We sell servo drives and motors to machine builders, mostly through our web shop, and need a 750 W AC servo motor for our existing 200 V drive.
Bent contacts, water in the connectors and encoder faults cause most of today's returns.

1. Volume is 60,000 a year. Cost aim: USD 95 complete.
2. Output: 2.39 N m continuous at 3000 rpm, 8.36 N m peak, 6000 rpm at most. The drive gives 4.4 A continuous and 16.9 A peak.
3. It must hold the continuous rating in 40 °C air, bolted to a 250 x 250 x 6 mm aluminium plate, with the winding within class F.
4. Machine interface: 80 mm square flange; pilot 70 h7, 3 mm high; four M6 bolts on a 90 mm circle; shaft 19 h6, 40 mm long, with a 6 mm key and an M6 end thread.
5. The shaft carries 392 N sideways, 5 mm from its tip, and 147 N along it either way. Bearings last 10,000 hours at 3000 rpm with both.
6. Position: 24-bit absolute. Turns are counted with the power off, from a battery in the cable.
7. At most 110 mm behind the mounting face. Nothing outside the 80 mm square except on the connector side, where 55 mm from the axis is allowed. At most 2.5 kg.
8. Our cable plugs stay. Power: six flat contacts, 2 x 0.6 mm at 3.8 mm pitch, earth making first, through a 25.4 x 8 mm opening; four M2 screws, 10.4 and 16.3 mm either side of its middle. Encoder: seven 0.5 mm pins and two M2 screws.
9. IP67 with both plugs fitted, except at the shaft.
10. A flat knock in transit must not reach any contact.
11. Returned motors must be repairable: bearings and encoder replaceable without scrapping the wound part.
12. The maker has machining, grinding, presswork, moulding, winding and electronics assembly, and buys castings of all kinds, forgings, extrusions, sintered parts, coatings and catalogue components.

# The design

**What the shaft and the drive demand**

1. **Loads.** The bearing centres lie 6 and 68.5 mm behind the mounting face, 62.5 mm apart. The side load acts 35 mm in front of it. The front bearing carries 392 x 103.5 / 62.5 = 649 N and the rear one 257 N. A 70 N spring and an outward pull of 147 N add 217 N along the front bearing.

2. **Direct drive.** A 3:1 gearhead would cut the motor's torque to 0.8 N m, but at 6000 rpm output the motor would turn at 18,000 rpm. It would also add length and backlash. The rotor therefore sits on the output shaft.

**Fitting the torque into an 80 mm square**

3. **Twelve teeth, ten poles.** A full-pitch distributed winding for ten poles needs at least 30 slots. At the 47 mm bore that is a pitch of 4.9 mm, and a 2.6 mm opening would leave 2.3 mm of tooth tip. Its coil ends also cross. One coil per tooth stands only 5.7 mm above the 37.1 mm stack.

4. **One-piece laminations.** Split teeth would pack in more copper but need joining and make a round bore harder to hold. The cost aim decides for whole rings, needle-wound through their openings. Each coil has 42 turns of 0.75 mm wire, so two coil sides fill 37 of about 90 mm² of slot. The current frequency reaches 500 Hz, so the sheet is 0.35 mm M270-35A.

5. **Heat.** Four coils in series have 0.65 ohm. Hot copper loses 3 x 4.4² x 0.65 x 1.35 = 51 W. Filled epoxy joins the coils to the frame. The winding is estimated to reach 110 °C on the stated plate.

6. **Rotor.** Twenty NdFeB magnets lie in two rows on a laminated core, with a 0.45 mm air gap. At 6000 rpm a 5.4 g magnet pulls outward with 45 N, which puts about 26 MPa in the 0.15 mm glass band. Cogging repeats every 6 degrees, so the rows stand 3 degrees apart. Turning half of the laminations over gives that offset with a single die.

**A housing that grips the stator and opens for service**

7. **Extruded frame between two cast brackets.** A cast cup reaching from the mounting face to the rear seam would be 59 mm deep. One degree of draft would widen its bore by 2 mm, all to be turned off. A sawn 6063 profile has no draft, and its four tie-screw holes come with it.

8. **Grip and clocking.** The stator is 0.09 mm larger than the 75 mm bore. Warming by 70 °C takes back about 0.06 mm, so 0.03 mm of grip remains at nominal size; the tolerances of bore and stack must keep some. A 3 mm pin in a notch sets the angle and can take the peak torque alone: 8.36 / 0.035 = 240 N, only 34 MPa of shear in steel.

9. **Brackets.** Both are die-cast A380, turned where they locate. Four M4 x 65 screws clamp the housing. The rear bearing's 257 N adds less than 200 N to the worst screw at the front seam. A 4 mm dowel clocks each bracket.

**Bearings that go on and come off**

10. **Front 6005, locked.** The equivalent load is 0.56 x 649 + 1.83 x 217 = 760 N. With a 10.1 kN rating that gives about 13,000 hours. A 6004 at 9.4 kN gives about 11,000, too little in hand. The outer ring is clamped by a screwed plate. The inner ring passes over the 24 mm collar to a shoulder behind it.

11. **Rear 6202, sliding.** A wave washer loads it, so the shaft can grow with heat. Both bearings have C3 clearance, because m5 journals and a warm shaft use some up.

12. **Shaft.** It is ground C45. Nominal bending stress peaks at about 27 MPa, at the front end of the core's groove. Even trebled by notches it stays well under the 250 MPa or so that C45 bears in rotating bending.

**Position, water and knocks**

13. **Encoder.** A 35 mm glass disc sits on a hub that a 1:10 cone centres without play. So slim a cone locks itself, and a plain hub could not be drawn off to reach the bearings. The hub's floor therefore has an M4 jacking thread, which the M3 hub screw passes through. At 0.6 N m that screw seats the cone with about 1000 N. With friction of 0.15 the cone lets go at 1000 x (0.15 - 0.05) / (0.15 + 0.05) = 500 N, which puts 45 MPa on about 11 mm² of thread; 6061-T6 shears at about 200 MPa. Two opposed optical heads cancel remaining run-out. A small ring magnet and two latches count turns on battery power. The heads and latches belong on the encoder board and are not drawn. A magnet alone would be cheaper, but is a poor basis for 24 bits.

14. **Power path.** Twelve separately joined coils would mean hand wiring. Instead, 24 pins on the rear bobbin go into one ring-shaped board, which makes the star. The socket's six blades are soldered to the same board, and resin takes the plug's push. An earth wire runs to a bare spot face in the rear bracket.

15. **Encoder leads.** Seven wires with a slack loop run from the cover's socket to a plug on the board, so the cover can stand aside while they are unplugged.

16. **Seals.** O-rings of 1 mm cord seal both frame joints and the encoder socket. The cover's 1 mm gasket is squeezed to 0.75 mm by metal stops.

**How each family is made**

- Brackets and cover: die-cast, machined, painted; dies pay at 60,000 a year.
- Frame: extruded, sawn, bored, reamed, painted.
- Laminations, blades, retainer, balance rings: stamped.
- Bobbins, sockets, board holder: moulded in PBT-GF30; contacts are moulded in.
- Shaft and hub: turned from bar; the shaft's journals and cone are ground.
- Contact pins: cut from bronze wire and plated.
- Gasket: die-cut NBR. Boards: FR4.
- Bought: bearings, magnets, disc, key, pins, O-rings, washers, screws, inserts, terminals, connectors, wire, film, tape and resin.

**Order of assembly**

1. Bond the stack; fit liners and bobbins; wind.
2. Press the pins into the frame and shrink it over the stator.
3. Solder board, then socket; test; pot.
4. Fit earth terminal and wave washer in the rear bracket. Slide it on 1.6 mm high, drop it over the blades and push it home.
5. Build, band and balance the rotor. Fit the rear bearing, then the front bracket with its bearing.
6. Insert the rotor and tighten the tie screws.
7. Fit holder, hub and encoder board; calibrate.
8. Plug in the leads, close the cover and fit the key.

For service, cover, encoder board and hub come off first; then the rotor leaves forwards. To draw the hub off, take out its screw, drop a 2 x 10 mm steel pin into the shaft's end hole and turn an M4 screw against it; the pin keeps the push off the shaft's thread. Pins through four 3 mm holes push the front bearing out once its plate is free.

**Check against the brief**

- **Volume:** not shown; winding, potting and calibration times must be worked out for 60,000 a year.
- **Cost:** not costed; parts and labour must be priced against USD 95. Whole laminations, the single rotor die, the extruded frame and the connection board serve it.
- **Torque:** to be tested. The estimate with magnets at 100 °C is 2.55 N m at 4.4 A and 9.2 N m at 16.9 A.
- **6000 rpm:** to be tested. The motor then generates about 0.58 / √3 x 628 = 210 V between phases, so a 200 V drive must weaken the field. The buyer must say whether it can; if not, the top speed must come down, as coils with few enough turns would need more than the drive's 4.4 A.
- **Winding temperature:** to be tested.
- **Machine interface and plugs:** interface met; the sizes are as given. The plugs' given sizes are kept too, but their drawings must be asked for, as the encoder's pin pattern and screw spacing are not given.
- **Shaft loads and life:** life met by calculation, 13,000 hours against 10,000. Inward push relies on the front inner ring's press fit, to be tested.
- **24 bits and turn count:** to be tested. The read heads' package and pads must be checked against the supplier's drawing before boards are ordered.
- **Size:** met; 97 of 110 mm behind the face, 49 of 55 mm from the axis at the encoder socket. Frame, brackets and cover fill the 80 mm square, so their tolerances and paint must lie inward.
- **Mass:** met, 2.2 kg of 2.5.
- **IP67:** to be tested.
- **Knocks:** met; the earth blade lies 2.4 mm below the body's surface, the encoder pins 2.7 mm below their rim.
- **Repair:** to be tested. Bearings and encoder come out without harm to the wound part once the hub is off, and its M4 thread bears the 500 N that this takes. Before release, a trial must show that cone, shaft thread and disc take no harm when the hub is drawn off. The encoder must be calibrated again, and a potted winding cannot be rewound.

Weak spots:

- The inner pair of plug threads has 2.25 mm of full thread over a skin under 0.5 mm; longer screws would break through. The buyer must confirm that the plug's reach 2.4 mm at most there, and 3.4 mm in the outer pair.
- Peak current puts an estimated 720 kA/m on magnets that bear about 800 at 110 °C. The field at their edges must be worked out before release; if it is too strong, they must be thicker or the peak current lower.
- Separate stator and rotor dies use about 2.2 kg of strip a motor.

design.py (build123d, millimetres) builds the pieces and their assembly, and ends with product, the parts list, where each made piece names the folder of its shop programs. Its other words: bodies: what moves as one, the first standing still; joins: how the copies of a body hold; joints: a tree, each at 0 in the pose drawn; flexible: thin and springy; cables: drawn only; order: each copy with the way it comes from, and how far; show: about six seconds of the product at work; stands: false if it is held, hung or bolted down; mounted: what a wall, door or bench holds; in_place: wound, tied or threaded where it sits; yearly: how many are made in a year; spec: the ratings, loads, sizes and flows of such a product; drives: what moves each axis; tools: tool points with their payload. Part 1 of 2:

FILE: design.py
"""AC servo motor: 750 W, 200 V, 80 mm flange, 12 slots and 10 poles, 24-bit absolute encoder.

The housing and the shaft are drawn in the motor's own frame: z along the shaft toward its tip, 0 at the flange face, y up.
"""

from math import cos, radians, sin, sqrt, tan

from build123d import *


# Body
SQUARE = 80
RELIEF, RELIEF_R, EDGE_R = 26, 6, 1.5  # the four long corner reliefs
FRONT_SEAM, REAR_SEAM, COVER_SEAM, BODY_END = -16, -59, -79, -97
DRAFT, CORE_DRAFT, MOULD_DRAFT = 1, 2, 0.6  # die castings outside and inside, mouldings
STOCK = 0.6  # on the machined faces of the castings
LEAD_IN = 0.3
QUARTERS = (0, 90, 180, 270)
ON_BASE = (Align.CENTER, Align.CENTER, Align.MIN)
TIE_AT, COVER_SCREW_AT = (21, 35), (-21, 35)  # each repeats every quarter turn
TAP_DRILL = {2: 1.6, 2.5: 2.05, 3: 2.5, 4: 3.3, 6: 5}
PITCH = {2: 0.4, 2.5: 0.45, 3: 0.5, 4: 0.7, 6: 1}
CLEARANCE = {2: 2.4, 2.5: 2.9, 3: 3.4, 4: 4.5}

# Flange: 80 mm servo mounting face, pilot 70 h7, four M6 bolts on PCD 90
FLANGE_T, FLANGE_R = 8, 7
PILOT_D, PILOT_H, PILOT_CHAMFER = 70, 3, 0.6
BOLT_CIRCLE, BOLT_HOLE = 90, 7
NOTCH_W, NOTCH_DEPTH = 9.6, 5
MOUTH_D = 32
PUSH_CIRCLE, PUSH_HOLE = 46, 3  # holes through which the bearing is pushed out
TIE_LENGTH, TIE_WASHER_T = 65, 0.5
TIE_THREAD, TIE_DRILLED = 12, 14.5

# Frame joints: a spigot with an O-ring at each end
FRAME_BORE, SPIGOT_BORE, SPIGOT_PLAY = 75, 71, 0.03
FRAME_SWELL = 0.05  # the shrunk-in stator widens both ends of the frame so much, and only then have the spigots their play
FRONT_SPIGOT_D, REAR_SPIGOT_D = FRAME_BORE - SPIGOT_PLAY + FRAME_SWELL, FRAME_BORE - SPIGOT_PLAY - FRAME_SWELL
FRAME_NECK = 71.6  # behind the stator's shoulder; the wire on the pins passes through it as the stator goes in
FRONT_SPIGOT, REAR_SPIGOT, PIN_RELIEF = 4, 3, 0.8  # the chamfer keeps the frame away from the wire on the pins
CORD, GROOVE_W, GROOVE_DEPTH, GROOVE_LAND = 1, 1.3, 0.8, 0.5
GROOVE_D, FRAME_RING_D = FRAME_BORE - 2 * GROOVE_DEPTH, FRAME_BORE - 2 * CORD

# A dowel clocks each bracket, and a pin through the frame's underside keys the stator
PIN_GRIP, PIN_PLAY = 0.02, 0.1
DOWEL_D, DOWEL_LENGTH, DOWEL_OUT, DOWEL_AT = 4, 8, 2.6, COVER_SCREW_AT
DOWEL_LOOSE, DOWEL_SEAT, DOWEL_HOLE, DOWEL_CORE = DOWEL_D + PIN_PLAY, 6.5, 3.5, 12
KEY_PIN_D, KEY_PIN_LENGTH, KEY_PIN_X, KEY_PIN_Z = 3, 6, -11.5, -24

# Bearings: bore, outside, width, and the inner ring's land and face
FRONT_BEARING = (25, 47, 12, 32, 29.6)  # 6005, locked; it goes on and comes off over the shaft's end
REAR_BEARING = (15, 35, 11, 21.4, 20.4)  # 6202, sliding
SEAL_T = 0.8
JOURNAL_FIT, SEAT_PLAY = 0.012, 0.01  # m5 and H6, for bearings of clearance C3
FRONT_BEARING_END = -FRONT_BEARING[2]
REAR_BEARING_Z = -63
REAR_BEARING_END = REAR_BEARING_Z - REAR_BEARING[2]
WAVE_OD, WAVE_ID, WAVE_T, WAVE_GAP, WAVE_PRELOAD = 34.4, 29, 0.5, 1.5, 0.3

# Inside of the front bracket
FRONT_HUB_D, FRONT_FLOOR, RIB_T, CAST_R, FLOOR_R = 53, -2.5, 2.4, 1.5, 0.7
LIP_RELIEF_D, LIP_RELIEF = 41, 1
LOBE_WALL, LOBE_R, TIE_FLOOR = 2.2, 1.3, -9
FRONT_ROOM_D = SPIGOT_BORE + 0.4
RETAINER_T, RETAINER_BORE, RETAINER_CIRCLE, RETAINER_EAR, RETAINER_D = 1.2, 41, 56, 5, FRONT_ROOM_D - 0.25
HUB_FACE = FRONT_BEARING_END + 0.2  # even the narrowest outer ring of ISO 492 stands proud, so that the retainer clamps it
RETAINER_THREAD, RETAINER_DRILLED, BOSS_D = 6, 8, 6.5

# Rear bracket
WINDOW_W, WINDOW_L, WINDOW_R, WINDOW_Z = 25.4, 8, 1.2, -69
PLUG_HOLES, PLUG_SINK, PLUG_SINK_ANGLE = [(16.3, -68.5), (10.4, -62)], 3.2, 120  # two pairs of M2, for the power plug
PLUG_DEPTHS = [(3.6, 4.2), (2.6, 3.2)]  # thread and drill, blind against water; the plug's screws reach 3.4 and 2.4 at most
REAR_HUB_D, REAR_FLOOR, REAR_RIB_TOP, REAR_BORE_END, REAR_MOUTH_D = 41, -76.5, -74.8, -74.6, 27
REAR_LIFT = 1.6  # the bracket slides on so much too high, and drops over the blades just before its spigot
REAR_RIBS = (30, 150, 210, 270, 330)
COVER_PILOT_D, COVER_PILOT_BORE, COVER_PILOT_H = 68.6, 65, 2.2
COVER_THREAD, COVER_DRILLED = 8, 10
EARTH_R, EARTH_ANGLE, EARTH_BOSS_TOP, EARTH_Z, EARTH_FACE_D = 29, 330, -74.7, -75.1, 8
EARTH_WIRE_D, EARTH_WIRE_R = 1.6, 31
LUG_T, LUG_LENGTH, LUG_BARREL, EARTH_WASHER_T = 0.8, 9.5, 3.2, 0.45

# Encoder cover and its gasket
GASKET_T, GASKET_GAP = 1, 0.75
GASKET_BORE, GASKET_HOLE, GASKET_STOP_D = 69.4, 5.6, 5.4
GASKET_SETBACK, GASKET_EAR = 0.5, 19  # it stands back along the two sides, as far as the screws' ears
COVER_FACE, COVER_EAR = COVER_SEAM - GASKET_GAP, -86.5
SCALLOP_R, SCALLOP_EDGE_R, COVER_EDGE_R = 4, 1.3, 0.8
COVER_WALL, COVER_SIDE_WALL, COVER_ROOF = 2.2, 3.2, 35
PAD_X, PAD_Z, PAD_L, PAD_W, PAD_R, PAD_H = 13.6, -88, 20, 15, 4, 1.5
PAD_TOP = SQUARE / 2 + PAD_H
PAD_HOLE, PAD_SEAL_D, PAD_THREAD, PAD_DRILLED = 10, 12.6, 4.3, 5.2

# Encoder socket
BASE_T, BLOCK_L, BLOCK_W, BLOCK_TOP = 1.5, 16.8, 5.8, 7.5
WELL_L, WELL_W, WELL_FLOOR, KEYING_DEPTH = 13.4, 3.6, 1.8, 3.5
SOCKET_SCREW_AT, INSERT_AT, TOWER_W = (6.6, -4.8), (6.2, 4.6), 4.4  # each repeats across the middle
INSERT_D, INSERT_LENGTH, INSERT_HOLE, SOCKET_HOLE, SOCKET_SCREW_LENGTH = 3, 3, 5.5, 2.2, 5
SIGNAL_PIN_D, SIGNAL_PIN_LENGTH, SIGNAL_PIN_TOP = 0.5, 7.5, 4.8  # a reversed plug meets the key 0.5 before the pins
SIGNAL_PINS = [(k - 3, 0.6 if k % 2 else -0.6) for k in range(7)]

# Shaft: end 19 h6 x 40 with a DIN 6885 key and an M6 centre thread
SHAFT_D, SHAFT_TIP, SHAFT_CHAMFER, SHOULDER_R = 19, 40, 0.5, 0.5
COLLAR_D, COLLAR_T = 24, 2
ABUTMENT_D = 28.4  # the shoulder behind the front bearing
KEY_W, KEY_LENGTH, KEY_DEPTH, KEY_SETBACK, KEY_ANGLE = 6, 22, 3.5, 1, 265
KEY_END, KEYWAY_W = SHAFT_TIP - KEY_SETBACK - KEY_LENGTH, KEY_W - 0.02  # P9
END_THREAD, END_DRILLED, END_SINK = 10, 14, 7
SEAT_D, SEAT_KEY_W, SEAT_KEY_DEPTH = 18, 3, 1.2  # the rotor core's seat
TAIL_D, TAIL_TAPER, TAIL_Z, SHAFT_END = 10, 1 / 10, -75, -81  # the cone that centres and locks the encoder's hub
TAIL_THREAD, TAIL_DRILLED, TAIL_SINK = 8, 10, 4.5

# Stator: twelve teeth with open slots, stacked to its height within one sheet
SLOTS, POLES = 12, 10
STATOR_SHEET, STATOR_SHEETS = 0.35, 106
STACK = STATOR_SHEET * STATOR_SHEETS
CORE_REAR = -57.5
CORE_MIDDLE, CORE_FRONT = CORE_REAR + STACK / 2, CORE_REAR + STACK
STATOR_BORE, SHRINK_FIT, PRESS_FIT = 47, 0.09, 0.03
STATOR_D = FRAME_BORE + SHRINK_FIT
TOOTH_W, SHOE_BACK, SHOE_TIP, SLOT_OPENING, SLOT_END = 5.4, 24.4, 1, 2.6, 33.2
SLOT_R, SLOT_END_R, PUNCH_R = 0.5, 2, 0.25
SLOT_ANGLES = [k * 360 / SLOTS for k in range(SLOTS)]
TEETH = [angle + 180 / SLOTS for angle in SLOT_ANGLES]

# Insulation: a folded liner in each slot overlaps a bobbin on each end of the stack
LINER_T, LINER_OVER, LINER_MOUTH = 0.25, 1, SLOT_OPENING + 0.6
BOBBIN_D, ARM_T, ARM_R, INNER_CHEEK_H, FRONT_CHEEK_H = 70.7, 1.3, 1, 4.6, 5.9
BOBBIN_PEG_D, BOBBIN_PEG_H, BOBBIN_PEG_CIRCLE, BOBBIN_PEG_HOLE = 1.5, 2.5, 68.6, 1.6
PIN_D, PIN_DEPTH, PIN_LENGTH, PIN_CHAMFER, PIN_BOSS_H, PIN_NOTCH_W = 1.1, 3.2, 6.8, 0.1, 5.2, 3
BOBBIN_PINS = [(34.15, side * 2.2) for side in (-1, 1)]

# Coils: needle-wound, three layers deep at the shoe and six at the yoke; four in series have 0.65 ohm. With the magnets at 100 C
# they give 2.55 N m at 4.4 A and 9.2 at 16.9 A; at rated load they lose 50 W, and reach about 110 C in air of 40 C
WIRE_D, TURNS, NEEDLE_GAP, COIL_SHY = 0.75, 42, 1.8, 0.05
COIL_ENDS = [(SHOE_BACK + LINER_T + COIL_SHY, 2.8), (SLOT_END - LINER_T - COIL_SHY, 4.4)]  # place along the tooth, and the end turns' height

# Connection board
BOARD_T, RING_BOARD_Z, RING_BOARD_OD, RING_BOARD_ID = 1.6, -64, 71.1, 48.2
RING_BOARD_BACK, REAR_CHEEK_H = RING_BOARD_Z - BOARD_T, CORE_REAR - RING_BOARD_Z
PIN_PAD_HOLE, BLADE_PAD_HOLE, EARTH_PAD_HOLE = 1.5, 1.5, 1.3
EARTH_PAD_R, EARTH_PAD_ANGLE = 28.5, 145

# Power socket: earth, W, V, U and two idle brake contacts
BLADE_W, BLADE_T, BLADE_PITCH, BLADE_Z = 2, 0.6, 3.8, -70
BLADE_TOP, EARTH_BLADE_TOP = 36.9, 37.4
BLADE_TIP_R, BLADE_BEND_R, BLADE_NECK = 0.8, 0.6, 2.5
BLADE_TAIL_W, BLADE_TAIL_Y, BLADE_TAIL_OUT = 1.2, 25.6, 0.6  # the tails meet the board below the socket, open to the iron
BLADES = [(k - 2.5) * BLADE_PITCH for k in range(6)]
BLADE_TAIL = RING_BOARD_Z + BLADE_TAIL_OUT - BLADE_Z + BLADE_T / 2
SOCKET_W, SOCKET_L, SOCKET_WALL, SOCKET_PLAY, WELL_LEAD_IN = 26.4, 8, 1, 0.2, 0.4
SOCKET_Y, SOCKET_FLOOR, SOCKET_STANDOFF = 28, 1.6, 1

# Resin: it fills the slots and embeds coil ends, board and socket
RESIN_BORE, RESIN_FRONT_D, RESIN_REAR_D, RESIN_FRONT, RESIN_REAR = 47.6, 71.1, 71.5, -13.8, -67.3
HOOD_W, HOOD_Y, HOOD_END, DIMPLE = 30, 22, -73.2, (7, 3.6, 1.5)

# Rotor
ROTOR_SHEET, ROTOR_SHEETS = 0.5, 74
ROTOR_STACK = ROTOR_SHEET * ROTOR_SHEETS
AIR_GAP, BAND_T, BALANCE_T, GLUE_LINE = 0.45, 0.15, 4, 0.02
MAGNET_T, MAGNET_EDGE, MAGNET_ARC, SKEW = 3.4, 3, 32.5, 3  # thicknesses with the bond line
MAGNET_RIB_W, MAGNET_RIB_H = 1, 0.7
ROTOR_D = STATOR_BORE - 2 * AIR_GAP
CORE_D = ROTOR_D - 2 * (BAND_T + MAGNET_T)
BALANCE_D, BAND_LENGTH = ROTOR_D - 2 * BAND_T - 4 * GLUE_LINE, ROTOR_STACK + 2 * BALANCE_T
TAB_W, TAB_H, RIB_ANGLE = SEAT_KEY_W - 0.05, 1, SKEW / 2 + 180 / POLES
ROTOR_FRONT = CORE_MIDDLE + ROTOR_STACK / 2
SEAT_Z = ROTOR_FRONT + BALANCE_T

# Encoder
HUB_D, HUB_Z, HUB_GRIP, HUB_FLOOR, HUB_FLANGE_D, HUB_FLANGE_T, DISC_Z = 14, -81.5, 5.5, 1.5, 24, 1.5, -84.3
HUB_JACK = 4  # M4 thread in the hub's floor that draws it off its cone; the M3 hub screw passes through it
DISC_D, DISC_T, TRACK_R, TURN_MAGNET = 35, 1, 14.5, (11, 6.5, 2.5)
LATCH_R = 3.5  # the turn count's latches face the magnet's ring, not its bore, where the field reverses
HOLDER_D, HOLDER_WALL, HOLDER_SPIGOT, HOLDER_HOLE, ENCODER_Z = 44, 1.6, 2, 15.5, -88
POST_R, POST_D, POSTS, PEG_D, PEGS = 23.5, 6, (30, 150, 270), 1.5, (90, 330)
POST_BOSS_Z, POST_THREAD, POST_DRILLED = -69, 6.5, 8
PEG_R = (HOLDER_D - HOLDER_WALL) / 2
ENCODER_BOARD_D, BOARD_SCREW_HOLE, PEG_HOLE = 55, 2.7, 1.7
LOOP_X, LOOP_Y, LOOP_Z, LOOP_R, LEAD_PITCH = -9, 25.3, -91.5, 4.2, 0.65  # the leads' slack
HEADER_Y, HEADER_W, HEADER_L, HEADER_H, PLUG_IN, PLUG_OUT = 11, 9, 5.35, 3.6, 3.6, 1.5  # Molex Pico-Clasp, seven ways


def polar(r, angle):
    return r * cos(radians(angle)), r * sin(radians(angle))


def turned(point, angle):
    """A point, or a corner with its radius, turned about the axis."""
    x, y, *radius = point
    c, s = polar(1, angle)
    return (x * c - y * s, x * s + y * c, *radius)


def round_about(points, angles=QUARTERS):
    return [turned(point, angle) for angle in angles for point in points]


def rounded_polygon(corners):
    """A face from corners (x, y, radius)."""
    with BuildSketch() as sketch:
        Polygon(*[corner[:2] for corner in corners], align=None)
        for radius in sorted({corner[2] for corner in corners} - {0}):
            spots = [Vector(corner[:2]) for corner in corners if corner[2] == radius]
            fillet([v for v in sketch.vertices() if any((Vector(v) - spot).length < 1e-5 for spot in spots)], radius)
    return sketch.sketch


def section(points):
    """The half section (diameter, z) of a round feature, ready to revolve."""
    with BuildSketch(Plane.XZ) as sketch:
        Polygon(*[(d / 2, z) for d, z in points], align=None)
    return sketch.sketch


def drafted(sketch, amount, angle):
    """Prisms on the sketch's faces that narrow by the angle as they rise; they widen if it is negative."""
    prisms = []
    for face in sketch.faces():
        way = face.normal_at() * amount
        prism = Solid.extrude(face, way)
        walls = [wall for wall in prism.faces() if abs(wall.normal_at().dot(way)) < 1e-6]
        prisms.append(prism.draft(walls, Plane(face.center(), z_dir=way), angle))
    return prisms


def edges_at(part, z):
    """The edges that lie level at a height."""
    return part.edges().filter_by(lambda edge: all(abs((edge @ k).Z - z) < 0.01 for k in (0, 0.5, 1)))


def tapped_hole(size, thread, drilled, sink=None, sink_angle=90):
    """A blind tapped hole that enters downward at the origin."""
    core, sink = TAP_DRILL[size], sink or size + 2 * LEAD_IN
    with BuildPart() as hole:
        revolve(section([(0, 0), (sink, 0), (size, (size - sink) / 2 / tan(radians(sink_angle / 2))), (size, -thread), (core, -thread), (core, -drilled),
                         (0, -drilled - core / 2 / tan(radians(70)))]), Axis.Z)
    return hole.part


def dowel_hole(d, depth, point=140):
    """A blind hole with a lead-in, which enters downward at the origin."""
    with BuildPart() as hole:
        revolve(section([(0, 0), (d + 2 * LEAD_IN, 0), (d, -LEAD_IN), (d, -depth), (0, -depth - d / 2 / tan(radians(point / 2)))]), Axis.Z)
    return hole.part


def tail_d(z):
    """The diameter of the shaft's cone."""
    return TAIL_D - (TAIL_Z - z) * TAIL_TAPER


def body_corners(inset=0):
    """The square with its four reliefs."""
    side, wall = SQUARE / 2 - inset, RELIEF - inset
    return round_about([(side, wall, EDGE_R - inset), (wall, wall, RELIEF_R + inset), (wall, side, EDGE_R - inset)])


def groove_section(face):
    """The O-ring groove on a spigot that stands back from a seam."""
    top, bottom = face - GROOVE_LAND, face - GROOVE_LAND - GROOVE_W
    return section([(GROOVE_D, top), (FRAME_BORE + 1, top), (FRAME_BORE + 1, bottom), (GROOVE_D, bottom)])


def spigot_section(face, d, length):
    """All that is turned away behind a seam to leave a spigot."""
    end = face - length
    return section([(2 * SQUARE, face), (d, face), (d, end + LEAD_IN), (d - 2 * LEAD_IN, end), (0, end), (0, end - 5), (2 * SQUARE, end - 5)])


def seen_from_above(y):
    """A level plane over the motor: its x is the motor's, its y runs to the rear."""
    return Plane((0, y, 0), x_dir=(1, 0, 0), z_dir=(0, 1, 0))


def screw_notches():
    """The four notches in the flange's edge that sink the tie screws' heads."""
    with BuildPart() as notches:
        with BuildSketch(Plane.XY.offset(STOCK)):
            for angle in QUARTERS:
                with Locations(Rot(0, 0, angle) * Pos(TIE_AT[0], TIE_AT[1] + NOTCH_W / 2)):
                    SlotCenterToCenter(NOTCH_W, NOTCH_W, rotation=90)
        extrude(amount=-NOTCH_DEPTH - STOCK, taper=CORE_DRAFT)
    return notches.part


def lobe_pockets(near):
    """The outlines that core out the lobes beside the corner reliefs, at four of the eight places; the dowel's lobe has a round core instead."""
    side, wall = SQUARE / 2 - LOBE_WALL, RELIEF - LOBE_WALL
    with BuildSketch() as lobes:
        with PolarLocations(0, 2, angular_range=180):
            Rectangle(2 * side, 2 * wall)
        Circle(FRAME_BORE / 2 + 1, mode=Mode.SUBTRACT)
        fillet(lobes.vertices(), LOBE_R)
    return Sketch([lobes.faces().sort_by_distance(at)[0] for at in round_about([near]) if at != DOWEL_AT])


def flange_cores():
    """The pins that core the mounting holes."""
    with BuildPart() as cores:
        with BuildSketch(Plane.XY.offset(STOCK)):
            with PolarLocations(BOLT_CIRCLE / 2, 4, 45):
                Circle(BOLT_HOLE / 2 - STOCK / 2)
        extrude(amount=-FLANGE_T - STOCK, taper=CORE_DRAFT)
    return cores.part


def front_bracket_casting():
    face, hub_end, rim = Plane.XY.offset(STOCK), HUB_FACE - STOCK, FRONT_SEAM - FRONT_SPIGOT - STOCK
    seat, lean = FRONT_BEARING[1] - 2 * STOCK, 2 * tan(radians(CORE_DRAFT))
    with BuildPart() as casting:
        with BuildSketch(face):
            RectangleRounded(SQUARE, SQUARE, FLANGE_R)
        extrude(amount=-FLANGE_T - STOCK, taper=DRAFT)
        extrude(face * rounded_polygon(body_corners()), amount=FRONT_SEAM - 2 * STOCK, taper=DRAFT)
        revolve(section([(0, 0), (PILOT_D + 2 * STOCK + 0.4, 0), (PILOT_D + 2 * STOCK, PILOT_H + STOCK), (0, PILOT_H + STOCK)]), Axis.Z)
        revolve(section([(0, FRONT_SEAM), (FRAME_BORE + 2 * STOCK + 0.3, FRONT_SEAM), (FRAME_BORE + 2 * STOCK, rim), (0, rim)]), Axis.Z)
        add([screw_notches(), flange_cores()], mode=Mode.SUBTRACT)
        for near, floor in ((COVER_SCREW_AT, FRONT_FLOOR), (TIE_AT, TIE_FLOOR)):
            add(drafted(Pos(0, 0, FRONT_SEAM - STOCK) * lobe_pockets(near), floor - FRONT_SEAM + STOCK, CORE_DRAFT), mode=Mode.SUBTRACT)
        with BuildSketch(Plane.XY.offset(FRONT_SEAM - STOCK)), Locations(DOWEL_AT):
            Circle((DOWEL_LOOSE - STOCK / 2) / 2)
        extrude(amount=DOWEL_CORE, taper=CORE_DRAFT, mode=Mode.SUBTRACT)
        # room for the coil ends, the bearing's seat and the shaft's opening
        mouth = MOUTH_D - 2 * STOCK
        room = [(0, rim, 0), (SPIGOT_BORE / 2, rim, 0), (SPIGOT_BORE / 2 - 0.3, hub_end, 0), (seat / 2, hub_end, 0), ((seat + lean * hub_end) / 2, -STOCK, FLOOR_R),
                (mouth / 2, -STOCK, 0), (mouth / 2 - 0.25, PILOT_H + STOCK, 0), (0, PILOT_H + STOCK, 0)]
        revolve(Plane.XZ * rounded_polygon(room), Axis.Z, mode=Mode.SUBTRACT)
        # eight pockets between the ribs, four of which carry the retainer's bosses
        with BuildSketch(Plane.XY.offset(hub_end), mode=Mode.PRIVATE) as pockets:
            Circle(SPIGOT_BORE / 2 - 0.4)
            Circle(FRONT_HUB_D / 2, mode=Mode.SUBTRACT)
            with PolarLocations(0, 4, angular_range=180):
                Rectangle(SQUARE, RIB_T, mode=Mode.SUBTRACT)
            with PolarLocations(0, 2, angular_range=180):
                Rectangle(SQUARE, BOSS_D, mode=Mode.SUBTRACT)
            fillet(pockets.vertices(), CAST_R)
        add(drafted(pockets.sketch, FRONT_FLOOR - hub_end, CORE_DRAFT), mode=Mode.SUBTRACT)
        fillet(edges_at(casting, FRONT_FLOOR) + edges_at(casting, TIE_FLOOR), FLOOR_R)
    return casting.part


def front_bore_profile():
    seat, end = FRONT_BEARING[1] + SEAT_PLAY, FRONT_SEAM - FRONT_SPIGOT
    return [(FRONT_ROOM_D + 2 * LEAD_IN, end), (FRONT_ROOM_D, end + LEAD_IN), (FRONT_ROOM_D, HUB_FACE), (seat + 2 * LEAD_IN, HUB_FACE),
            (seat, HUB_FACE + LEAD_IN), (seat, 0), (LIP_RELIEF_D, 0), (LIP_RELIEF_D - 2 * LIP_RELIEF, LIP_RELIEF), (MOUTH_D, LIP_RELIEF)]


def make_front_bracket():
    with BuildPart() as bracket:
        add(front_bracket_casting())
        # flange face and pilot
        revolve(section([(2 * SQUARE, 0), (PILOT_D, 0), (PILOT_D, PILOT_H - PILOT_CHAMFER), (PILOT_D - 2 * PILOT_CHAMFER, PILOT_H),
                         (0, PILOT_H), (0, 2 * PILOT_H), (2 * SQUARE, 2 * PILOT_H)]), Axis.Z, mode=Mode.SUBTRACT)
        # spigot and its groove
        revolve(spigot_section(FRONT_SEAM, FRONT_SPIGOT_D, FRONT_SPIGOT), Axis.Z, mode=Mode.SUBTRACT)
        revolve(groove_section(FRONT_SEAM), Axis.Z, mode=Mode.SUBTRACT)
        # the retainer's pilot, and the bearing's seat with a lip that touches the outer ring only
        revolve(section([(0, FRONT_SEAM - FRONT_SPIGOT), *front_bore_profile(),
                         (MOUTH_D, PILOT_H - LEAD_IN), (MOUTH_D + 2 * LEAD_IN, PILOT_H), (0, PILOT_H)]), Axis.Z, mode=Mode.SUBTRACT)
        with PolarLocations(BOLT_CIRCLE / 2, 4, 45):
            CounterSinkHole(BOLT_HOLE / 2, BOLT_HOLE / 2 + LEAD_IN, FLANGE_T + 1, 90)
        with Locations(*round_about([TIE_AT])):
            Hole(CLEARANCE[4] / 2)
        with Locations((0, 0, PILOT_H)), PolarLocations(PUSH_CIRCLE / 2, 4, 45):
            Hole(PUSH_HOLE / 2, PILOT_H + 0.5)
        with Locations(Plane.XY.offset(HUB_FACE).reverse()), PolarLocations(RETAINER_CIRCLE / 2, 4):
            add(tapped_hole(3, RETAINER_THREAD, RETAINER_DRILLED), mode=Mode.SUBTRACT)
        with Locations(Pos(*DOWEL_AT, FRONT_SEAM) * REARWARD):
            add(dowel_hole(DOWEL_LOOSE, DOWEL_HOLE), mode=Mode.SUBTRACT)
    return bracket.part


def make_frame():
    end = REAR_SEAM - REAR_SPIGOT
    with BuildPart() as frame:
        with BuildSketch(Plane.XY.offset(FRONT_SEAM)):
            add(rounded_polygon(body_corners()))
            with Locations(*round_about([TIE_AT])):
                Circle(CLEARANCE[4] / 2, mode=Mode.SUBTRACT)
        extrude(amount=end - FRONT_SEAM)
        # the stator's seat ends on a shoulder
        revolve(section([(0, FRONT_SEAM), (FRAME_BORE + 2 * LEAD_IN, FRONT_SEAM), (FRAME_BORE, FRONT_SEAM - LEAD_IN), (FRAME_BORE, CORE_REAR),
                         (FRAME_NECK, CORE_REAR), (FRAME_NECK, end + PIN_RELIEF), (FRAME_NECK + 2 * PIN_RELIEF, end), (0, end)]), Axis.Z, mode=Mode.SUBTRACT)
        revolve(spigot_section(REAR_SEAM, REAR_SPIGOT_D, REAR_SPIGOT), Axis.Z, mode=Mode.SUBTRACT)
        revolve(groove_section(REAR_SEAM), Axis.Z, mode=Mode.SUBTRACT)
        with Locations(Pos(*DOWEL_AT, FRONT_SEAM), Pos(*DOWEL_AT, REAR_SEAM) * REARWARD):
            add(dowel_hole(DOWEL_D - PIN_GRIP, DOWEL_SEAT, 118), mode=Mode.SUBTRACT)
        with Locations(KEY_PIN * REARWARD):
            add(dowel_hole(KEY_PIN_D - PIN_GRIP, KEY_PIN_LENGTH), mode=Mode.SUBTRACT)
    return frame.part


def power_window():
    with BuildPart() as window:
        with BuildSketch(seen_from_above(SQUARE / 2)):
            with Locations((0, -WINDOW_Z)):
                RectangleRounded(WINDOW_W, WINDOW_L, WINDOW_R)
        extrude(amount=-7, taper=CORE_DRAFT)
    return window.part


def rear_bracket_casting():
    face, back, floor = REAR_SEAM + STOCK, COVER_SEAM - STOCK, Plane.XY.offset(REAR_FLOOR)
    bore, seat, mouth = FRAME_BORE - 2 * STOCK, REAR_BEARING[1] - 2 * STOCK, REAR_MOUTH_D - 2 * STOCK
    hub_top, seat_end, ring_end = REAR_BEARING_Z + STOCK, REAR_BEARING_END - WAVE_GAP + STOCK, COVER_SEAM - COVER_PILOT_H - STOCK
    with BuildPart() as casting:
        extrude(Plane.XY.offset(face) * rounded_polygon(body_corners()), amount=back - face, taper=DRAFT)
        # cup, bearing hub and the ring that centres the cover
        cup = [(0, face, 0), (bore / 2, face, 0), (bore / 2 - 0.5, REAR_FLOOR, 0), (REAR_HUB_D / 2 + 0.5, REAR_FLOOR, 0), (REAR_HUB_D / 2, hub_top, 0),
               (seat / 2, hub_top, 0), (seat / 2 - 0.4, seat_end, FLOOR_R), (mouth / 2, seat_end, 0), (mouth / 2 - 0.3, back, 0), (0, back, 0)]
        revolve(Plane.XZ * rounded_polygon(cup), Axis.Z, mode=Mode.SUBTRACT)
        revolve(section([(COVER_PILOT_BORE - 2 * STOCK - 0.4, back), (COVER_PILOT_D + 2 * STOCK + 0.2, back),
                         (COVER_PILOT_D + 2 * STOCK, ring_end), (COVER_PILOT_BORE - 2 * STOCK, ring_end)]), Axis.Z)
        # ribs, and bosses for the encoder's screws and the earth screw
        with BuildSketch(floor, mode=Mode.PRIVATE) as ribs:
            for angle in REAR_RIBS:
                with Locations(Rot(0, 0, angle) * Pos((REAR_HUB_D + FRAME_BORE) / 4, 0)):
                    Rectangle((FRAME_BORE - REAR_HUB_D) / 2 + 1, RIB_T)
        add(drafted(ribs.sketch, REAR_RIB_TOP - REAR_FLOOR, 2 * CORE_DRAFT))
        with BuildSketch(floor):
            for angle in POSTS:
                with Locations(Rot(0, 0, angle) * Pos(POST_R - 1, 0)):
                    SlotCenterToCenter(2, BOSS_D)
        extrude(amount=POST_BOSS_Z - REAR_FLOOR, taper=CORE_DRAFT)
        with BuildSketch(floor):
            with Locations(polar(EARTH_R, EARTH_ANGLE)):
                Circle(BOSS_D / 2 + 0.3)
        extrude(amount=EARTH_BOSS_TOP - REAR_FLOOR, taper=2 * CORE_DRAFT)
        fillet(edges_at(casting, REAR_FLOOR), FLOOR_R)
        add(power_window(), mode=Mode.SUBTRACT)
    return casting.part


def rear_seat_profile():
    seat, end = REAR_BEARING[1] + SEAT_PLAY, REAR_BEARING_END - WAVE_GAP
    return [(seat + 2 * LEAD_IN, REAR_BEARING_Z), (seat, REAR_BEARING_Z - LEAD_IN), (seat, end), (REAR_MOUTH_D, end)]


def make_rear_bracket():
    back, ring_end = Plane.XY.offset(COVER_SEAM).reverse(), COVER_SEAM - COVER_PILOT_H
    with BuildPart() as bracket:
        add(rear_bracket_casting())
        # face and bore for the frame's spigot, then the bearing's seat and the board holder's register
        revolve(section([(2 * SQUARE, REAR_SEAM + 2), (2 * SQUARE, REAR_SEAM), (FRAME_BORE + 2 * LEAD_IN, REAR_SEAM), (FRAME_BORE, REAR_SEAM - LEAD_IN),
                         (FRAME_BORE, REAR_BORE_END), (FRAME_BORE - 5, REAR_BORE_END), (FRAME_BORE - 5, REAR_BEARING_Z), *rear_seat_profile(),
                         (REAR_MOUTH_D, COVER_SEAM + LEAD_IN), (REAR_MOUTH_D + 2 * LEAD_IN, COVER_SEAM), (0, COVER_SEAM), (0, REAR_SEAM + 2)]), Axis.Z, mode=Mode.SUBTRACT)
        # rear face and the cover's pilot
        revolve(section([(2 * SQUARE, COVER_SEAM), (COVER_PILOT_D, COVER_SEAM), (COVER_PILOT_D, ring_end + LEAD_IN), (COVER_PILOT_D - 2 * LEAD_IN, ring_end),
                         (COVER_PILOT_BORE, ring_end), (COVER_PILOT_BORE, COVER_SEAM), (0, COVER_SEAM), (0, ring_end - 2), (2 * SQUARE, ring_end - 2)]), Axis.Z, mode=Mode.SUBTRACT)
        with Locations((0, 0, REAR_SEAM)), Locations(*round_about([TIE_AT])):
            add(tapped_hole(4, TIE_THREAD, TIE_DRILLED), mode=Mode.SUBTRACT)
        with Locations(*[Pos(at) * back.location for at in round_about([COVER_SCREW_AT])]):
            add(tapped_hole(3, COVER_THREAD, COVER_DRILLED), mode=Mode.SUBTRACT)
        with Locations(*[Pos(polar(POST_R, angle)) * back.location for angle in POSTS]):
            add(tapped_hole(2.5, POST_THREAD, POST_DRILLED), mode=Mode.SUBTRACT)
        with Locations((*DOWEL_AT, REAR_SEAM)):
            add(dowel_hole(DOWEL_LOOSE, DOWEL_HOLE), mode=Mode.SUBTRACT)
        with Locations((*polar(EARTH_R, EARTH_ANGLE), EARTH_Z)):  # M3 in a spot face that stays free of paint
            Cylinder(EARTH_FACE_D / 2, 1, align=ON_BASE, mode=Mode.SUBTRACT)
            Hole(3 / 2)
        for (x, z), depths in zip(PLUG_HOLES, PLUG_DEPTHS):
            with Locations(seen_from_above(SQUARE / 2)), Locations((-x, -z), (x, -z)):
                add(tapped_hole(2, *depths, PLUG_SINK, PLUG_SINK_ANGLE), mode=Mode.SUBTRACT)
    return bracket.part


def cover_outline():
    """The body's outline less the four scallops for the cover's screws."""
    with BuildSketch() as outline:
        add(rounded_polygon(body_corners()))
        x, y = COVER_SCREW_AT
        for angle in QUARTERS:
            with Locations(Rot(0, 0, angle) * Pos(x + SCALLOP_R, y - SCALLOP_R)):
                RectangleRounded(20, 20, SCALLOP_R, align=(Align.MAX, Align.MIN), mode=Mode.SUBTRACT)
        edges = round_about([(x + SCALLOP_R, SQUARE / 2), (-RELIEF, y - SCALLOP_R)])
        fillet([outline.vertices().sort_by_distance(at)[0] for at in edges], SCALLOP_EDGE_R)
    return outline.sketch


def cover_room_corners():
    """The room for the encoder follows the outline; the flats are thicker for the gasket's land, and the roof under the socket."""
    side, wall = SQUARE / 2 - COVER_SIDE_WALL, RELIEF - COVER_WALL
    near, low = -COVER_SCREW_AT[0] - SCALLOP_R - COVER_WALL, COVER_SCREW_AT[1] - SCALLOP_R - COVER_WALL
    slant = 2 * (RELIEF + RELIEF_R) - (RELIEF_R + COVER_WALL) * sqrt(2)
    quarter = [(side, near, CAST_R), (low, near, SCALLOP_R + COVER_WALL), (low, slant - low, CAST_R), (wall, slant - wall, RELIEF_R + COVER_WALL), (wall, side, CAST_R)]
    roof_end = PAD_X - PAD_L / 2
    roof = [(wall, COVER_ROOF, CAST_R), (roof_end, COVER_ROOF, CAST_R), (roof_end - COVER_WALL, side, CAST_R)]
    return quarter[:-1] + roof + round_about(quarter, QUARTERS[1:])


def encoder_cover_casting():
    rim = COVER_FACE + STOCK
    face = Plane.XY.offset(rim)
    with BuildPart() as casting:
        extrude(face * cover_outline(), amount=BODY_END - rim, taper=DRAFT)
        fillet(casting.edges().group_by(Axis.Z)[0], COVER_EDGE_R)
        extrude(face * rounded_polygon(body_corners()), amount=COVER_EAR - rim, taper=DRAFT)
        with BuildSketch(seen_from_above(PAD_TOP - 2 * PAD_H)):
            with Locations((PAD_X, -PAD_Z)):
                RectangleRounded(PAD_L + 0.2, PAD_W + 0.2, PAD_R)
        extrude(amount=2 * PAD_H, taper=CORE_DRAFT)
        with BuildSketch(face):  # four stops take the screws' force and set the gasket's squeeze
            with Locations(*round_about([COVER_SCREW_AT])):
                Circle(GASKET_STOP_D / 2 + STOCK)
        extrude(amount=GASKET_GAP, taper=2 * CORE_DRAFT)
        add(drafted(face * rounded_polygon(cover_room_corners()), BODY_END + COVER_WALL - rim, CORE_DRAFT), mode=Mode.SUBTRACT)
        fillet(edges_at(casting, BODY_END + COVER_WALL), FLOOR_R)
    return casting.part


def make_encoder_cover():
    pad = seen_from_above(PAD_TOP).location * Pos(PAD_X, -PAD_Z)
    with BuildPart() as cover:
        add(encoder_cover_casting())
        split(bisect_by=Plane.XY.offset(COVER_FACE), keep=Keep.BOTTOM)  # rim and stops are milled in one set-up
        with BuildSketch(Plane.XY.offset(COVER_FACE)):
            with Locations(*round_about([COVER_SCREW_AT])):
                Circle(GASKET_STOP_D / 2)
        extrude(amount=GASKET_GAP)
        with Locations(*round_about([COVER_SCREW_AT])):
            Hole(CLEARANCE[3] / 2)
        # the way for the leads, the O-ring's seat and the socket's threads
        with Locations(pad):
            CounterBoreHole(PAD_HOLE / 2, PAD_SEAL_D / 2, GROOVE_DEPTH, PAD_TOP - COVER_ROOF + 1)
            with Locations(*round_about([SOCKET_SCREW_AT], (0, 180))):
                add(tapped_hole(2, PAD_THREAD, PAD_DRILLED), mode=Mode.SUBTRACT)
    return cover.part


def gasket_corners():
    """The body's outline at the cover's seam, set back along both sides."""
    inset = (REAR_SEAM - COVER_SEAM) * tan(radians(DRAFT))
    corners = body_corners(inset)
    side = SQUARE / 2 - inset
    back = side - GASKET_SETBACK
    half = [(back, -corners[0][1], corners[0][2]), (back, GASKET_EAR - GASKET_SETBACK, 0.5), (side, GASKET_EAR, 0.5), *corners[:5]]
    return round_about(half, (0, 180))


def make_cover_gasket():
    with BuildPart() as gasket:
        with BuildSketch():
            add(rounded_polygon(gasket_corners()))
            Circle(GASKET_BORE / 2, mode=Mode.SUBTRACT)
            with Locations(*round_about([COVER_SCREW_AT])):
                Circle(GASKET_HOLE / 2, mode=Mode.SUBTRACT)
        extrude(amount=GASKET_T)
    return gasket.part


def shaft_steps():
    """Diameter, front end and rear end of each step behind the abutment."""
    return [(SEAT_D + PRESS_FIT, SEAT_Z, REAR_BEARING_Z), (REAR_BEARING[0] + JOURNAL_FIT, REAR_BEARING_Z, TAIL_Z)]


def make_shaft():
    journal, tip = FRONT_BEARING[0] + JOURNAL_FIT, tail_d(SHAFT_END)
    outline = [(0, SHAFT_TIP), (SHAFT_D - 2 * SHAFT_CHAMFER, SHAFT_TIP), (SHAFT_D, SHAFT_TIP - SHAFT_CHAMFER), (SHAFT_D, COLLAR_T),
               (COLLAR_D - 2 * LEAD_IN, COLLAR_T), (COLLAR_D, COLLAR_T - LEAD_IN), (COLLAR_D, 0), (journal, (COLLAR_D - journal) / 2)]
    outline += [(journal, FRONT_BEARING_END), (ABUTMENT_D, FRONT_BEARING_END), (ABUTMENT_D, SEAT_Z)]
    for d, front, rear in shaft_steps():
        outline += [(d, front), (d, rear + LEAD_IN), (d - 2 * LEAD_IN, rear)]
    outline += [(TAIL_D, TAIL_Z), (tail_d(SHAFT_END + LEAD_IN), SHAFT_END + LEAD_IN), (tip - 2 * LEAD_IN, SHAFT_END), (0, SHAFT_END)]
    with BuildPart() as shaft:
        revolve(section(outline), Axis.Z)
        fillet(shaft.edges().filter_by_position(Axis.Z, COLLAR_T, COLLAR_T).filter_by(GeomType.CIRCLE).sort_by(SortBy.RADIUS)[0], SHOULDER_R)
        with BuildSketch(Plane.YZ.offset(SHAFT_D / 2 - KEY_DEPTH)):  # keyway, open at the tip
            SlotCenterPoint((0, SHAFT_TIP), (0, KEY_END), KEYWAY_W)
        extrude(amount=KEY_DEPTH, mode=Mode.SUBTRACT)
        with BuildSketch(Plane.YZ.offset(SEAT_D / 2 - SEAT_KEY_DEPTH)):  # groove for the core's tabs
            SlotCenterPoint((0, REAR_BEARING_Z), (0, ROTOR_FRONT), SEAT_KEY_W)
        extrude(amount=2 * SEAT_KEY_DEPTH, mode=Mode.SUBTRACT)
        with Locations((0, 0, SHAFT_TIP)):
            add(tapped_hole(6, END_THREAD, END_DRILLED, END_SINK), mode=Mode.SUBTRACT)
        with Locations(Plane.XY.offset(SHAFT_END).reverse()):
            add(tapped_hole(3, TAIL_THREAD, TAIL_DRILLED, TAIL_SINK), mode=Mode.SUBTRACT)
    return shaft.part


def slot_corners():
    """The slot on +x, from one side of its opening round to the other."""
    half = [(STATOR_BORE / 2 - 1, SLOT_OPENING / 2, 0), (STATOR_BORE / 2 + SHOE_TIP, SLOT_OPENING / 2, PUNCH_R),
            *[turned((x, -TOOTH_W / 2, SLOT_R), TEETH[0]) for x in (SHOE_BACK, SLOT_END)]]
    return [*half, (SLOT_END / cos(radians(TEETH[0])), 0, SLOT_END_R), *[(x, -y, r) for x, y, r in half[::-1]]]


def key_notch_corners():
    half, floor = (KEY_PIN_D + PIN_PLAY) / 2, KEY_PIN_LENGTH - SQUARE / 2 + 0.1
    return [(KEY_PIN_X + x, y, PUNCH_R) for x, y in ((-half, floor), (-half, -FRAME_BORE / 2), (half, -FRAME_BORE / 2), (half, floor))]


def toothed_ring(outside):
    with BuildSketch() as teeth:
        Circle(outside / 2)
        Circle(STATOR_BORE / 2, mode=Mode.SUBTRACT)
        with PolarLocations(0, SLOTS):
            add(rounded_polygon(slot_corners()[::-1]), mode=Mode.SUBTRACT)
    return teeth.sketch


def make_stator_lamination():
    with BuildPart() as lamination:
        with BuildSketch():
            add(toothed_ring(STATOR_D))
            add(rounded_polygon(key_notch_corners()), mode=Mode.SUBTRACT)
            with PolarLocations(BOBBIN_PEG_CIRCLE / 2, 4, 45):
                Circle(BOBBIN_PEG_HOLE / 2, mode=Mode.SUBTRACT)
        extrude(amount=STATOR_SHEET)
    return lamination.part


def make_slot_liner():  # z runs from the middle of the stack
    corners = slot_corners()[1:-1]
    with BuildPart() as liner:
        with BuildSketch():
            slot = add(rounded_polygon([(*corners[0][:2], 0), *corners[1:-1], (*corners[-1][:2], 0)][::-1]))
            offset(slot, -LINER_T, kind=Kind.INTERSECTION, mode=Mode.SUBTRACT)
            Rectangle(SHOE_BACK + SLOT_END, LINER_MOUTH, mode=Mode.SUBTRACT)
        extrude(amount=STACK / 2 + LINER_OVER, both=True)
    return liner.part


def bobbin_body(cheek_height):
    """An arm for each tooth's end between an inner and an outer cheek; z runs outward from the stack's face."""
    with BuildSketch(Plane.XY.offset(ARM_T)) as shoes:
        add(toothed_ring(BOBBIN_D))
        RegularPolygon(SHOE_BACK, SLOTS, major_radius=False, mode=Mode.INTERSECT)
    with BuildSketch(Plane.XY.offset(ARM_T)) as rim:
        Circle(BOBBIN_D / 2)
        add(rounded_polygon(round_about([slot_corners()[4]], SLOT_ANGLES)), mode=Mode.SUBTRACT)
    with BuildPart() as bobbin:
        extrude(toothed_ring(BOBBIN_D), amount=ARM_T)
        add(drafted(shoes.sketch, INNER_CHEEK_H - ARM_T, MOULD_DRAFT))
        add(drafted(rim.sketch, cheek_height - ARM_T, MOULD_DRAFT))
    return bobbin.part


def bobbin_with_pegs(cheek_height):
    """The arms are rounded for the wire, and four pegs enter the stack."""
    inner, outer = SHOE_BACK + SLOT_R, SLOT_END - SLOT_R
    with BuildPart() as bobbin:
        add(bobbin_body(cheek_height))
        with BuildSketch(*[Plane((*polar(inner, angle), 0), x_dir=(*polar(1, angle + 90), 0), z_dir=(*polar(1, angle), 0)) for angle in TEETH]):
            Rectangle(TOOTH_W + 1, 2 * ARM_T, align=(Align.CENTER, Align.MIN))
            RectangleRounded(TOOTH_W + 0.1, 2 * ARM_T + 0.1, ARM_R, mode=Mode.SUBTRACT)
        extrude(amount=outer - inner, mode=Mode.SUBTRACT)
        with PolarLocations(BOBBIN_PEG_CIRCLE / 2, 4, 45):
            Cylinder(BOBBIN_PEG_D / 2, BOBBIN_PEG_H, align=(Align.CENTER, Align.CENTER, Align.MAX))
        chamfer(bobbin.edges().group_by(Axis.Z)[0], LEAD_IN)
    return bobbin.part


def make_front_bobbin():
    return bobbin_with_pegs(FRONT_CHEEK_H)


def pins_in_bobbin():
    return [Pos(*at, PIN_BOSS_H - PIN_DEPTH) for at in round_about(BOBBIN_PINS, TEETH)]


def pin_notches():
    """Room in the rear bobbin's outer cheek for the wire that is wrapped round each pin."""
    with BuildSketch(Plane.XY.offset(PIN_BOSS_H)) as notches:
        with PolarLocations(0, SLOTS, TEETH[0]), Locations(*BOBBIN_PINS):
            Rectangle(2 * PIN_NOTCH_W, PIN_NOTCH_W)
    return drafted(notches.sketch, PIN_NOTCH_W, -MOULD_DRAFT)


def make_rear_bobbin():  # its outer cheek holds the 24 pins and carries the connection board
    with BuildPart() as bobbin:
        add(bobbin_with_pegs(REAR_CHEEK_H))
        add(pin_notches(), mode=Mode.SUBTRACT)
        with Locations(*pins_in_bobbin()):
            add(make_bobbin_pin(), mode=Mode.SUBTRACT)
    return bobbin.part


def coil_body():
    """x runs outward along the tooth, z along the stack from its middle; each end of the wire is wrapped round a pin."""
    wrap, lead = -STACK / 2 - PIN_BOSS_H - 0.8 * WIRE_D, COIL_ENDS[1][0] - 2
    with BuildPart() as coil:
        for x, high in COIL_ENDS:
            with BuildSketch(Plane.YZ.offset(x)):
                RectangleRounded(2 * x * tan(radians(TEETH[0])) - NEEDLE_GAP / cos(radians(TEETH[0])), STACK + 2 * (ARM_T + high), high + LINER_T)
        loft(ruled=True)
        for x, y in BOBBIN_PINS:
            with Locations((x, y, wrap)):
                Cylinder(PIN_D / 2 + WIRE_D, 1.5 * WIRE_D)
                Cylinder(WIRE_D / 2, x - lead, rotation=(0, -90, 0), align=ON_BASE)
    return coil.part


def make_coil():  # it leaves the needle's way free in both slots
    with BuildPart() as coil:
        add(coil_body())
        with BuildSketch(Plane.YZ):
            RectangleRounded(TOOTH_W + 2 * LINER_T + 2 * COIL_SHY, STACK + 2 * ARM_T, LINER_T)
        extrude(amount=SLOT_END, mode=Mode.SUBTRACT)
        with Locations(*BOBBIN_PINS):
            Hole(PIN_D / 2)
    return coil.part


def wire_pin(d, length):
    with BuildPart() as pin:
        Cylinder(d / 2, length, align=ON_BASE)
        chamfer(pin.edges().filter_by(GeomType.CIRCLE), PIN_CHAMFER)
    return pin.part


def make_bobbin_pin():
    return wire_pin(PIN_D, PIN_LENGTH)


def make_connection_board():
    with BuildPart() as board:
        with BuildSketch():
            Circle(RING_BOARD_OD / 2)
            Circle(RING_BOARD_ID / 2, mode=Mode.SUBTRACT)
        extrude(amount=BOARD_T)
        with Locations(*round_about(BOBBIN_PINS, TEETH)):
            Hole(PIN_PAD_HOLE / 2)
        with Locations(*[(x, BLADE_TAIL_Y) for x in BLADES]):
            Hole(BLADE_PAD_HOLE / 2)
        with Locations(polar(EARTH_PAD_R, EARTH_PAD_ANGLE)):
            Hole(EARTH_PAD_HOLE / 2)
    return board.part


def contact_blade(top):
    """The tail lies along y on z = 0, and the blade stands up from it."""
    height = top - BLADE_TAIL_Y + BLADE_T / 2
    with BuildPart() as blade:
        with BuildSketch(Plane.YZ):
            add(rounded_polygon([(0, 0, BLADE_BEND_R + BLADE_T), (BLADE_TAIL, 0, 0), (BLADE_TAIL, BLADE_T, 0),
                                 (BLADE_T, BLADE_T, BLADE_BEND_R), (BLADE_T, height, 0), (0, height, 0)]))
        extrude(amount=BLADE_W / 2, both=True)
        fillet(blade.edges().filter_by(Axis.Y).group_by(Axis.Z)[-1], BLADE_TIP_R)
        with BuildSketch():  # the tail narrows for the board's hole
            with Locations(*[(side * (BLADE_TAIL_W + BLADE_W) / 2, BLADE_NECK + BLADE_TAIL / 2) for side in (-1, 1)]):
                RectangleRounded(BLADE_W, BLADE_TAIL, BLADE_T / 2)
        extrude(amount=BLADE_T, mode=Mode.SUBTRACT)
    return blade.part


def make_power_blade():
    return contact_blade(BLADE_TOP)


def make_earth_blade():
    return contact_blade(EARTH_BLADE_TOP)


def blades_in_socket():
    """The socket's z is the motor's y, from the underside of its floor; its y runs to the rear from the board."""
    return [Pos(x, RING_BOARD_BACK - BLADE_Z + BLADE_T / 2, BLADE_TAIL_Y - SOCKET_Y - BLADE_T / 2) * Rot(0, 0, 180) for x in BLADES]

def power_socket_body():
    with BuildPart() as socket:
        with BuildSketch():  # the floor lies against the board
            with Locations((0, SOCKET_L / 2)):
                RectangleRounded(SOCKET_W, SOCKET_L, SOCKET_WALL)
        extrude(amount=SOCKET_FLOOR)
        with BuildSketch(Plane.XY.offset(SOCKET_FLOOR)):  # the shroud clears the ends of the bobbin's pins
            with Locations((0, (SOCKET_L + SOCKET_STANDOFF) / 2)):
                RectangleRounded(SOCKET_W, SOCKET_L - SOCKET_STANDOFF, SOCKET_WALL + 0.2)
        extrude(amount=FRAME_BORE / 2 - SOCKET_Y, taper=MOULD_DRAFT)
        with Locations((0, 0, -SOCKET_Y)):  # its rim follows the rear bracket's bore
            Cylinder(FRAME_BORE / 2 - SOCKET_PLAY, 4 * SOCKET_L, rotation=(90, 0, 0), mode=Mode.INTERSECT)
    return socket.part


def make_power_socket():
    top = FRAME_BORE / 2 - SOCKET_Y
    with BuildPart() as socket:
        add(power_socket_body())
        with BuildSketch(Plane.XY.offset(top)):  # the well leaves 2 mm before and behind the blades for the plug's contacts
            with Locations((0, (SOCKET_L + SOCKET_STANDOFF) / 2)):
                RectangleRounded(SOCKET_W - 2 * SOCKET_WALL, SOCKET_L - SOCKET_STANDOFF - 2 * SOCKET_WALL, 0.5)
        extrude(amount=SOCKET_FLOOR - top, taper=MOULD_DRAFT, mode=Mode.SUBTRACT)
        chamfer(socket.faces().filter_by(GeomType.CYLINDER).sort_by(SortBy.AREA)[-1].inner_wires()[0].edges(), WELL_LEAD_IN)
        with Locations(*blades_in_socket()):
            add(make_earth_blade(), mode=Mode.SUBTRACT)
    return socket.part


def make_stator_resin():  # poured under vacuum in the frame, round a mandrel and a dummy plug
    spigot_end = REAR_SEAM - REAR_SPIGOT
    flare = spigot_end + PIN_RELIEF
    with BuildPart() as resin:
        revolve(section([(RESIN_BORE, RESIN_FRONT), (RESIN_FRONT_D - 2 * LEAD_IN, RESIN_FRONT), (RESIN_FRONT_D, RESIN_FRONT - LEAD_IN), (RESIN_FRONT_D, CORE_MIDDLE),
                         (FRAME_NECK, CORE_MIDDLE), (FRAME_NECK, flare), (RESIN_REAR_D, flare),
                         (RESIN_REAR_D, RESIN_REAR + LEAD_IN), (RESIN_REAR_D - 2 * LEAD_IN, RESIN_REAR), (RESIN_BORE, RESIN_REAR)]), Axis.Z)
        with BuildSketch(Plane.XY.offset(spigot_end)):  # the hood takes the plug's push, and covers all that is live under the plug's screws
            with Locations((0, HOOD_Y)):
                Rectangle(HOOD_W, FRAME_BORE, align=(Align.CENTER, Align.MIN))
            Circle(FRAME_BORE / 2 - SOCKET_PLAY - 0.1, mode=Mode.INTERSECT)
            Circle(RESIN_BORE / 2, mode=Mode.SUBTRACT)
        extrude(amount=HOOD_END - spigot_end)
        wide, narrow, deep = DIMPLE
        with Locations((0, 0, RESIN_FRONT - deep)), PolarLocations(RETAINER_CIRCLE / 2, 4):  # room for the retainer's screws, between the coils
            Cone(narrow / 2, wide / 2, deep, align=ON_BASE, mode=Mode.SUBTRACT)
        with Locations((*polar(EARTH_PAD_R, EARTH_PAD_ANGLE), RESIN_REAR)):
            Cylinder(EARTH_WIRE_D / 2 + 0.1, RING_BOARD_BACK - RESIN_REAR, align=ON_BASE, mode=Mode.SUBTRACT)
        # all that it embeds
        extrude(Plane.XY.offset(CORE_REAR) * toothed_ring(STATOR_D), amount=STACK, mode=Mode.SUBTRACT)
        liner, coil, pin, blade = make_slot_liner(), coil_body(), make_bobbin_pin(), make_earth_blade()
        for embedded in ([FRONT_BOBBIN * bobbin_body(FRONT_CHEEK_H), REAR_BOBBIN * (bobbin_body(REAR_CHEEK_H) - pin_notches())],
                         [place * liner for place in SLOT_PLACES], [place * coil for place in TOOTH_PLACES], [place * pin for place in PIN_PLACES],
                         [Pos(0, 0, RING_BOARD_BACK) * ring(RING_BOARD_OD, RING_BOARD_ID, BOARD_T)], [POWER_SOCKET * power_socket_body()],
                         [POWER_SOCKET * place * blade for place in blades_in_socket()]):
            add(embedded, mode=Mode.SUBTRACT)
    return resin.part


def make_rotor_lamination():  # turned over, it puts the second row of magnets SKEW further on
    with BuildPart() as lamination:
        with BuildSketch():
            Circle(CORE_D / 2)
            with PolarLocations(CORE_D / 2, POLES, RIB_ANGLE):
                RectangleRounded(2 * MAGNET_RIB_H, MAGNET_RIB_W, PUNCH_R)
            Circle(SEAT_D / 2, mode=Mode.SUBTRACT)
            with Locations((SEAT_D / 2, 0)):
                RectangleRounded(2 * TAB_H, TAB_W, PUNCH_R)
        extrude(amount=ROTOR_SHEET)
    return lamination.part


def make_magnet():  # crowned, with edges thick enough to bear the peak current hot
    seat, crest, half = CORE_D / 2, CORE_D / 2 + MAGNET_T - GLUE_LINE, MAGNET_ARC / 2
    with BuildPart() as magnet:
        with BuildSketch():
            with BuildLine():
                ThreePointArc(polar(seat, -half), (seat, 0), polar(seat, half))
                ThreePointArc(polar(seat + MAGNET_EDGE, -half), (crest, 0), polar(seat + MAGNET_EDGE, half))
                for angle in (-half, half):
                    Line(polar(seat, angle), polar(seat + MAGNET_EDGE, angle))
            make_face()
        extrude(amount=ROTOR_STACK / 2)
    return magnet.part


def ring(outside, bore, height):
    with BuildPart() as part:
        with BuildSketch():
            Circle(outside / 2)
            Circle(bore / 2, mode=Mode.SUBTRACT)
        extrude(amount=height)
    return part.part


def make_magnet_band():  # wound on under tension and cured, so that it follows the magnets' real size
    return ring(ROTOR_D, ROTOR_D - 2 * BAND_T, BAND_LENGTH)


def make_balance_ring():
    return ring(BALANCE_D, SEAT_D, BALANCE_T)


def retainer_corners():
    """A square plate with a screw in each corner; the corners centre it in the bracket's bore."""
    return round_about([(RETAINER_D / 2 + RETAINER_EAR * (sqrt(2) - 1), 0, RETAINER_EAR)])


def make_bearing_retainer():
    with BuildPart() as retainer:
        with BuildSketch():
            add(rounded_polygon(retainer_corners()))
            Circle(RETAINER_BORE / 2, mode=Mode.SUBTRACT)
            with PolarLocations(RETAINER_CIRCLE / 2, 4):
                Circle(CLEARANCE[3] / 2, mode=Mode.SUBTRACT)
        extrude(amount=RETAINER_T)
    return retainer.part


def hub_cone():
    """The hub's socket from its mouth to its floor, which stays clear of the shaft's end."""
    mouth = tail_d(HUB_Z + HUB_GRIP - LEAD_IN)
    return [(mouth + 2 * LEAD_IN, -HUB_GRIP), (mouth, LEAD_IN - HUB_GRIP), (tail_d(HUB_Z), 0)]


def make_encoder_hub():  # z runs to the rear from the floor of its socket
    flange, nose = HUB_Z - DISC_Z, HUB_Z - DISC_Z + DISC_T
    pocket = TURN_MAGNET[0] + 4 * GLUE_LINE
    with BuildPart() as hub:
        revolve(section([(HUB_D, -HUB_GRIP), (HUB_D, flange - HUB_FLANGE_T), (HUB_FLANGE_D, flange - HUB_FLANGE_T),
                         (HUB_FLANGE_D, flange), (HUB_D, flange), (HUB_D, nose - LEAD_IN), (HUB_D - 2 * LEAD_IN, nose), (pocket, nose), (pocket, HUB_FLOOR),
                         (HUB_JACK, HUB_FLOOR), (HUB_JACK, 0), *hub_cone()[::-1]]), Axis.Z)
    return hub.part


def holder_screw_holes():
    with BuildPart() as holes:
        with BuildSketch():
            with Locations(*[polar(POST_R, angle) for angle in POSTS]):
                Circle(CLEARANCE[2.5] / 2 + 0.05)
        extrude(amount=COVER_SEAM - ENCODER_Z, taper=MOULD_DRAFT)
    return holes.part


def make_board_holder():  # z runs to the rear from the rear bracket's face
    top, lean = COVER_SEAM - ENCODER_Z, 2 * tan(radians(MOULD_DRAFT))
    spigot, inside = REAR_MOUTH_D - 0.1, HOLDER_D - 2 * HOLDER_WALL
    with BuildPart() as holder:
        revolve(section([(HOLDER_HOLE, 0), (spigot - 2 * HOLDER_WALL, 0), (spigot - 2 * HOLDER_WALL + 0.1, -HOLDER_SPIGOT), (spigot - 2 * LEAD_IN, -HOLDER_SPIGOT),
                         (spigot, LEAD_IN - HOLDER_SPIGOT), (spigot, 0), (HOLDER_D + lean * top, 0), (HOLDER_D, top), (inside, top),
                         (inside - lean * top, HOLDER_WALL), (HOLDER_HOLE, HOLDER_WALL)]), Axis.Z)
        floor, underside = (edges_at(holder, z).filter_by(GeomType.CIRCLE).sort_by(SortBy.RADIUS) for z in (HOLDER_WALL, 0))
        fillet([floor[-1], underside[1]], FLOOR_R)
        with BuildSketch():
            with Locations(*[polar(POST_R, angle) for angle in POSTS]):
                Circle(POST_D / 2)
        extrude(amount=top, taper=MOULD_DRAFT)
        add(holder_screw_holes(), mode=Mode.SUBTRACT)
        with Locations(*[(*polar(PEG_R, angle), top) for angle in PEGS]):
            Cylinder(PEG_D / 2, BOARD_T, align=ON_BASE)
        chamfer(holder.edges().group_by(Axis.Z)[-1], LEAD_IN)
    return holder.part


def make_encoder_board():
    with BuildPart() as board:
        Cylinder(ENCODER_BOARD_D / 2, BOARD_T, align=ON_BASE)
        with Locations(*[polar(POST_R, angle) for angle in POSTS]):
            Hole(BOARD_SCREW_HOLE / 2)
        with Locations(*[polar(PEG_R, angle) for angle in PEGS]):
            Hole(PEG_HOLE / 2)
    return board.part
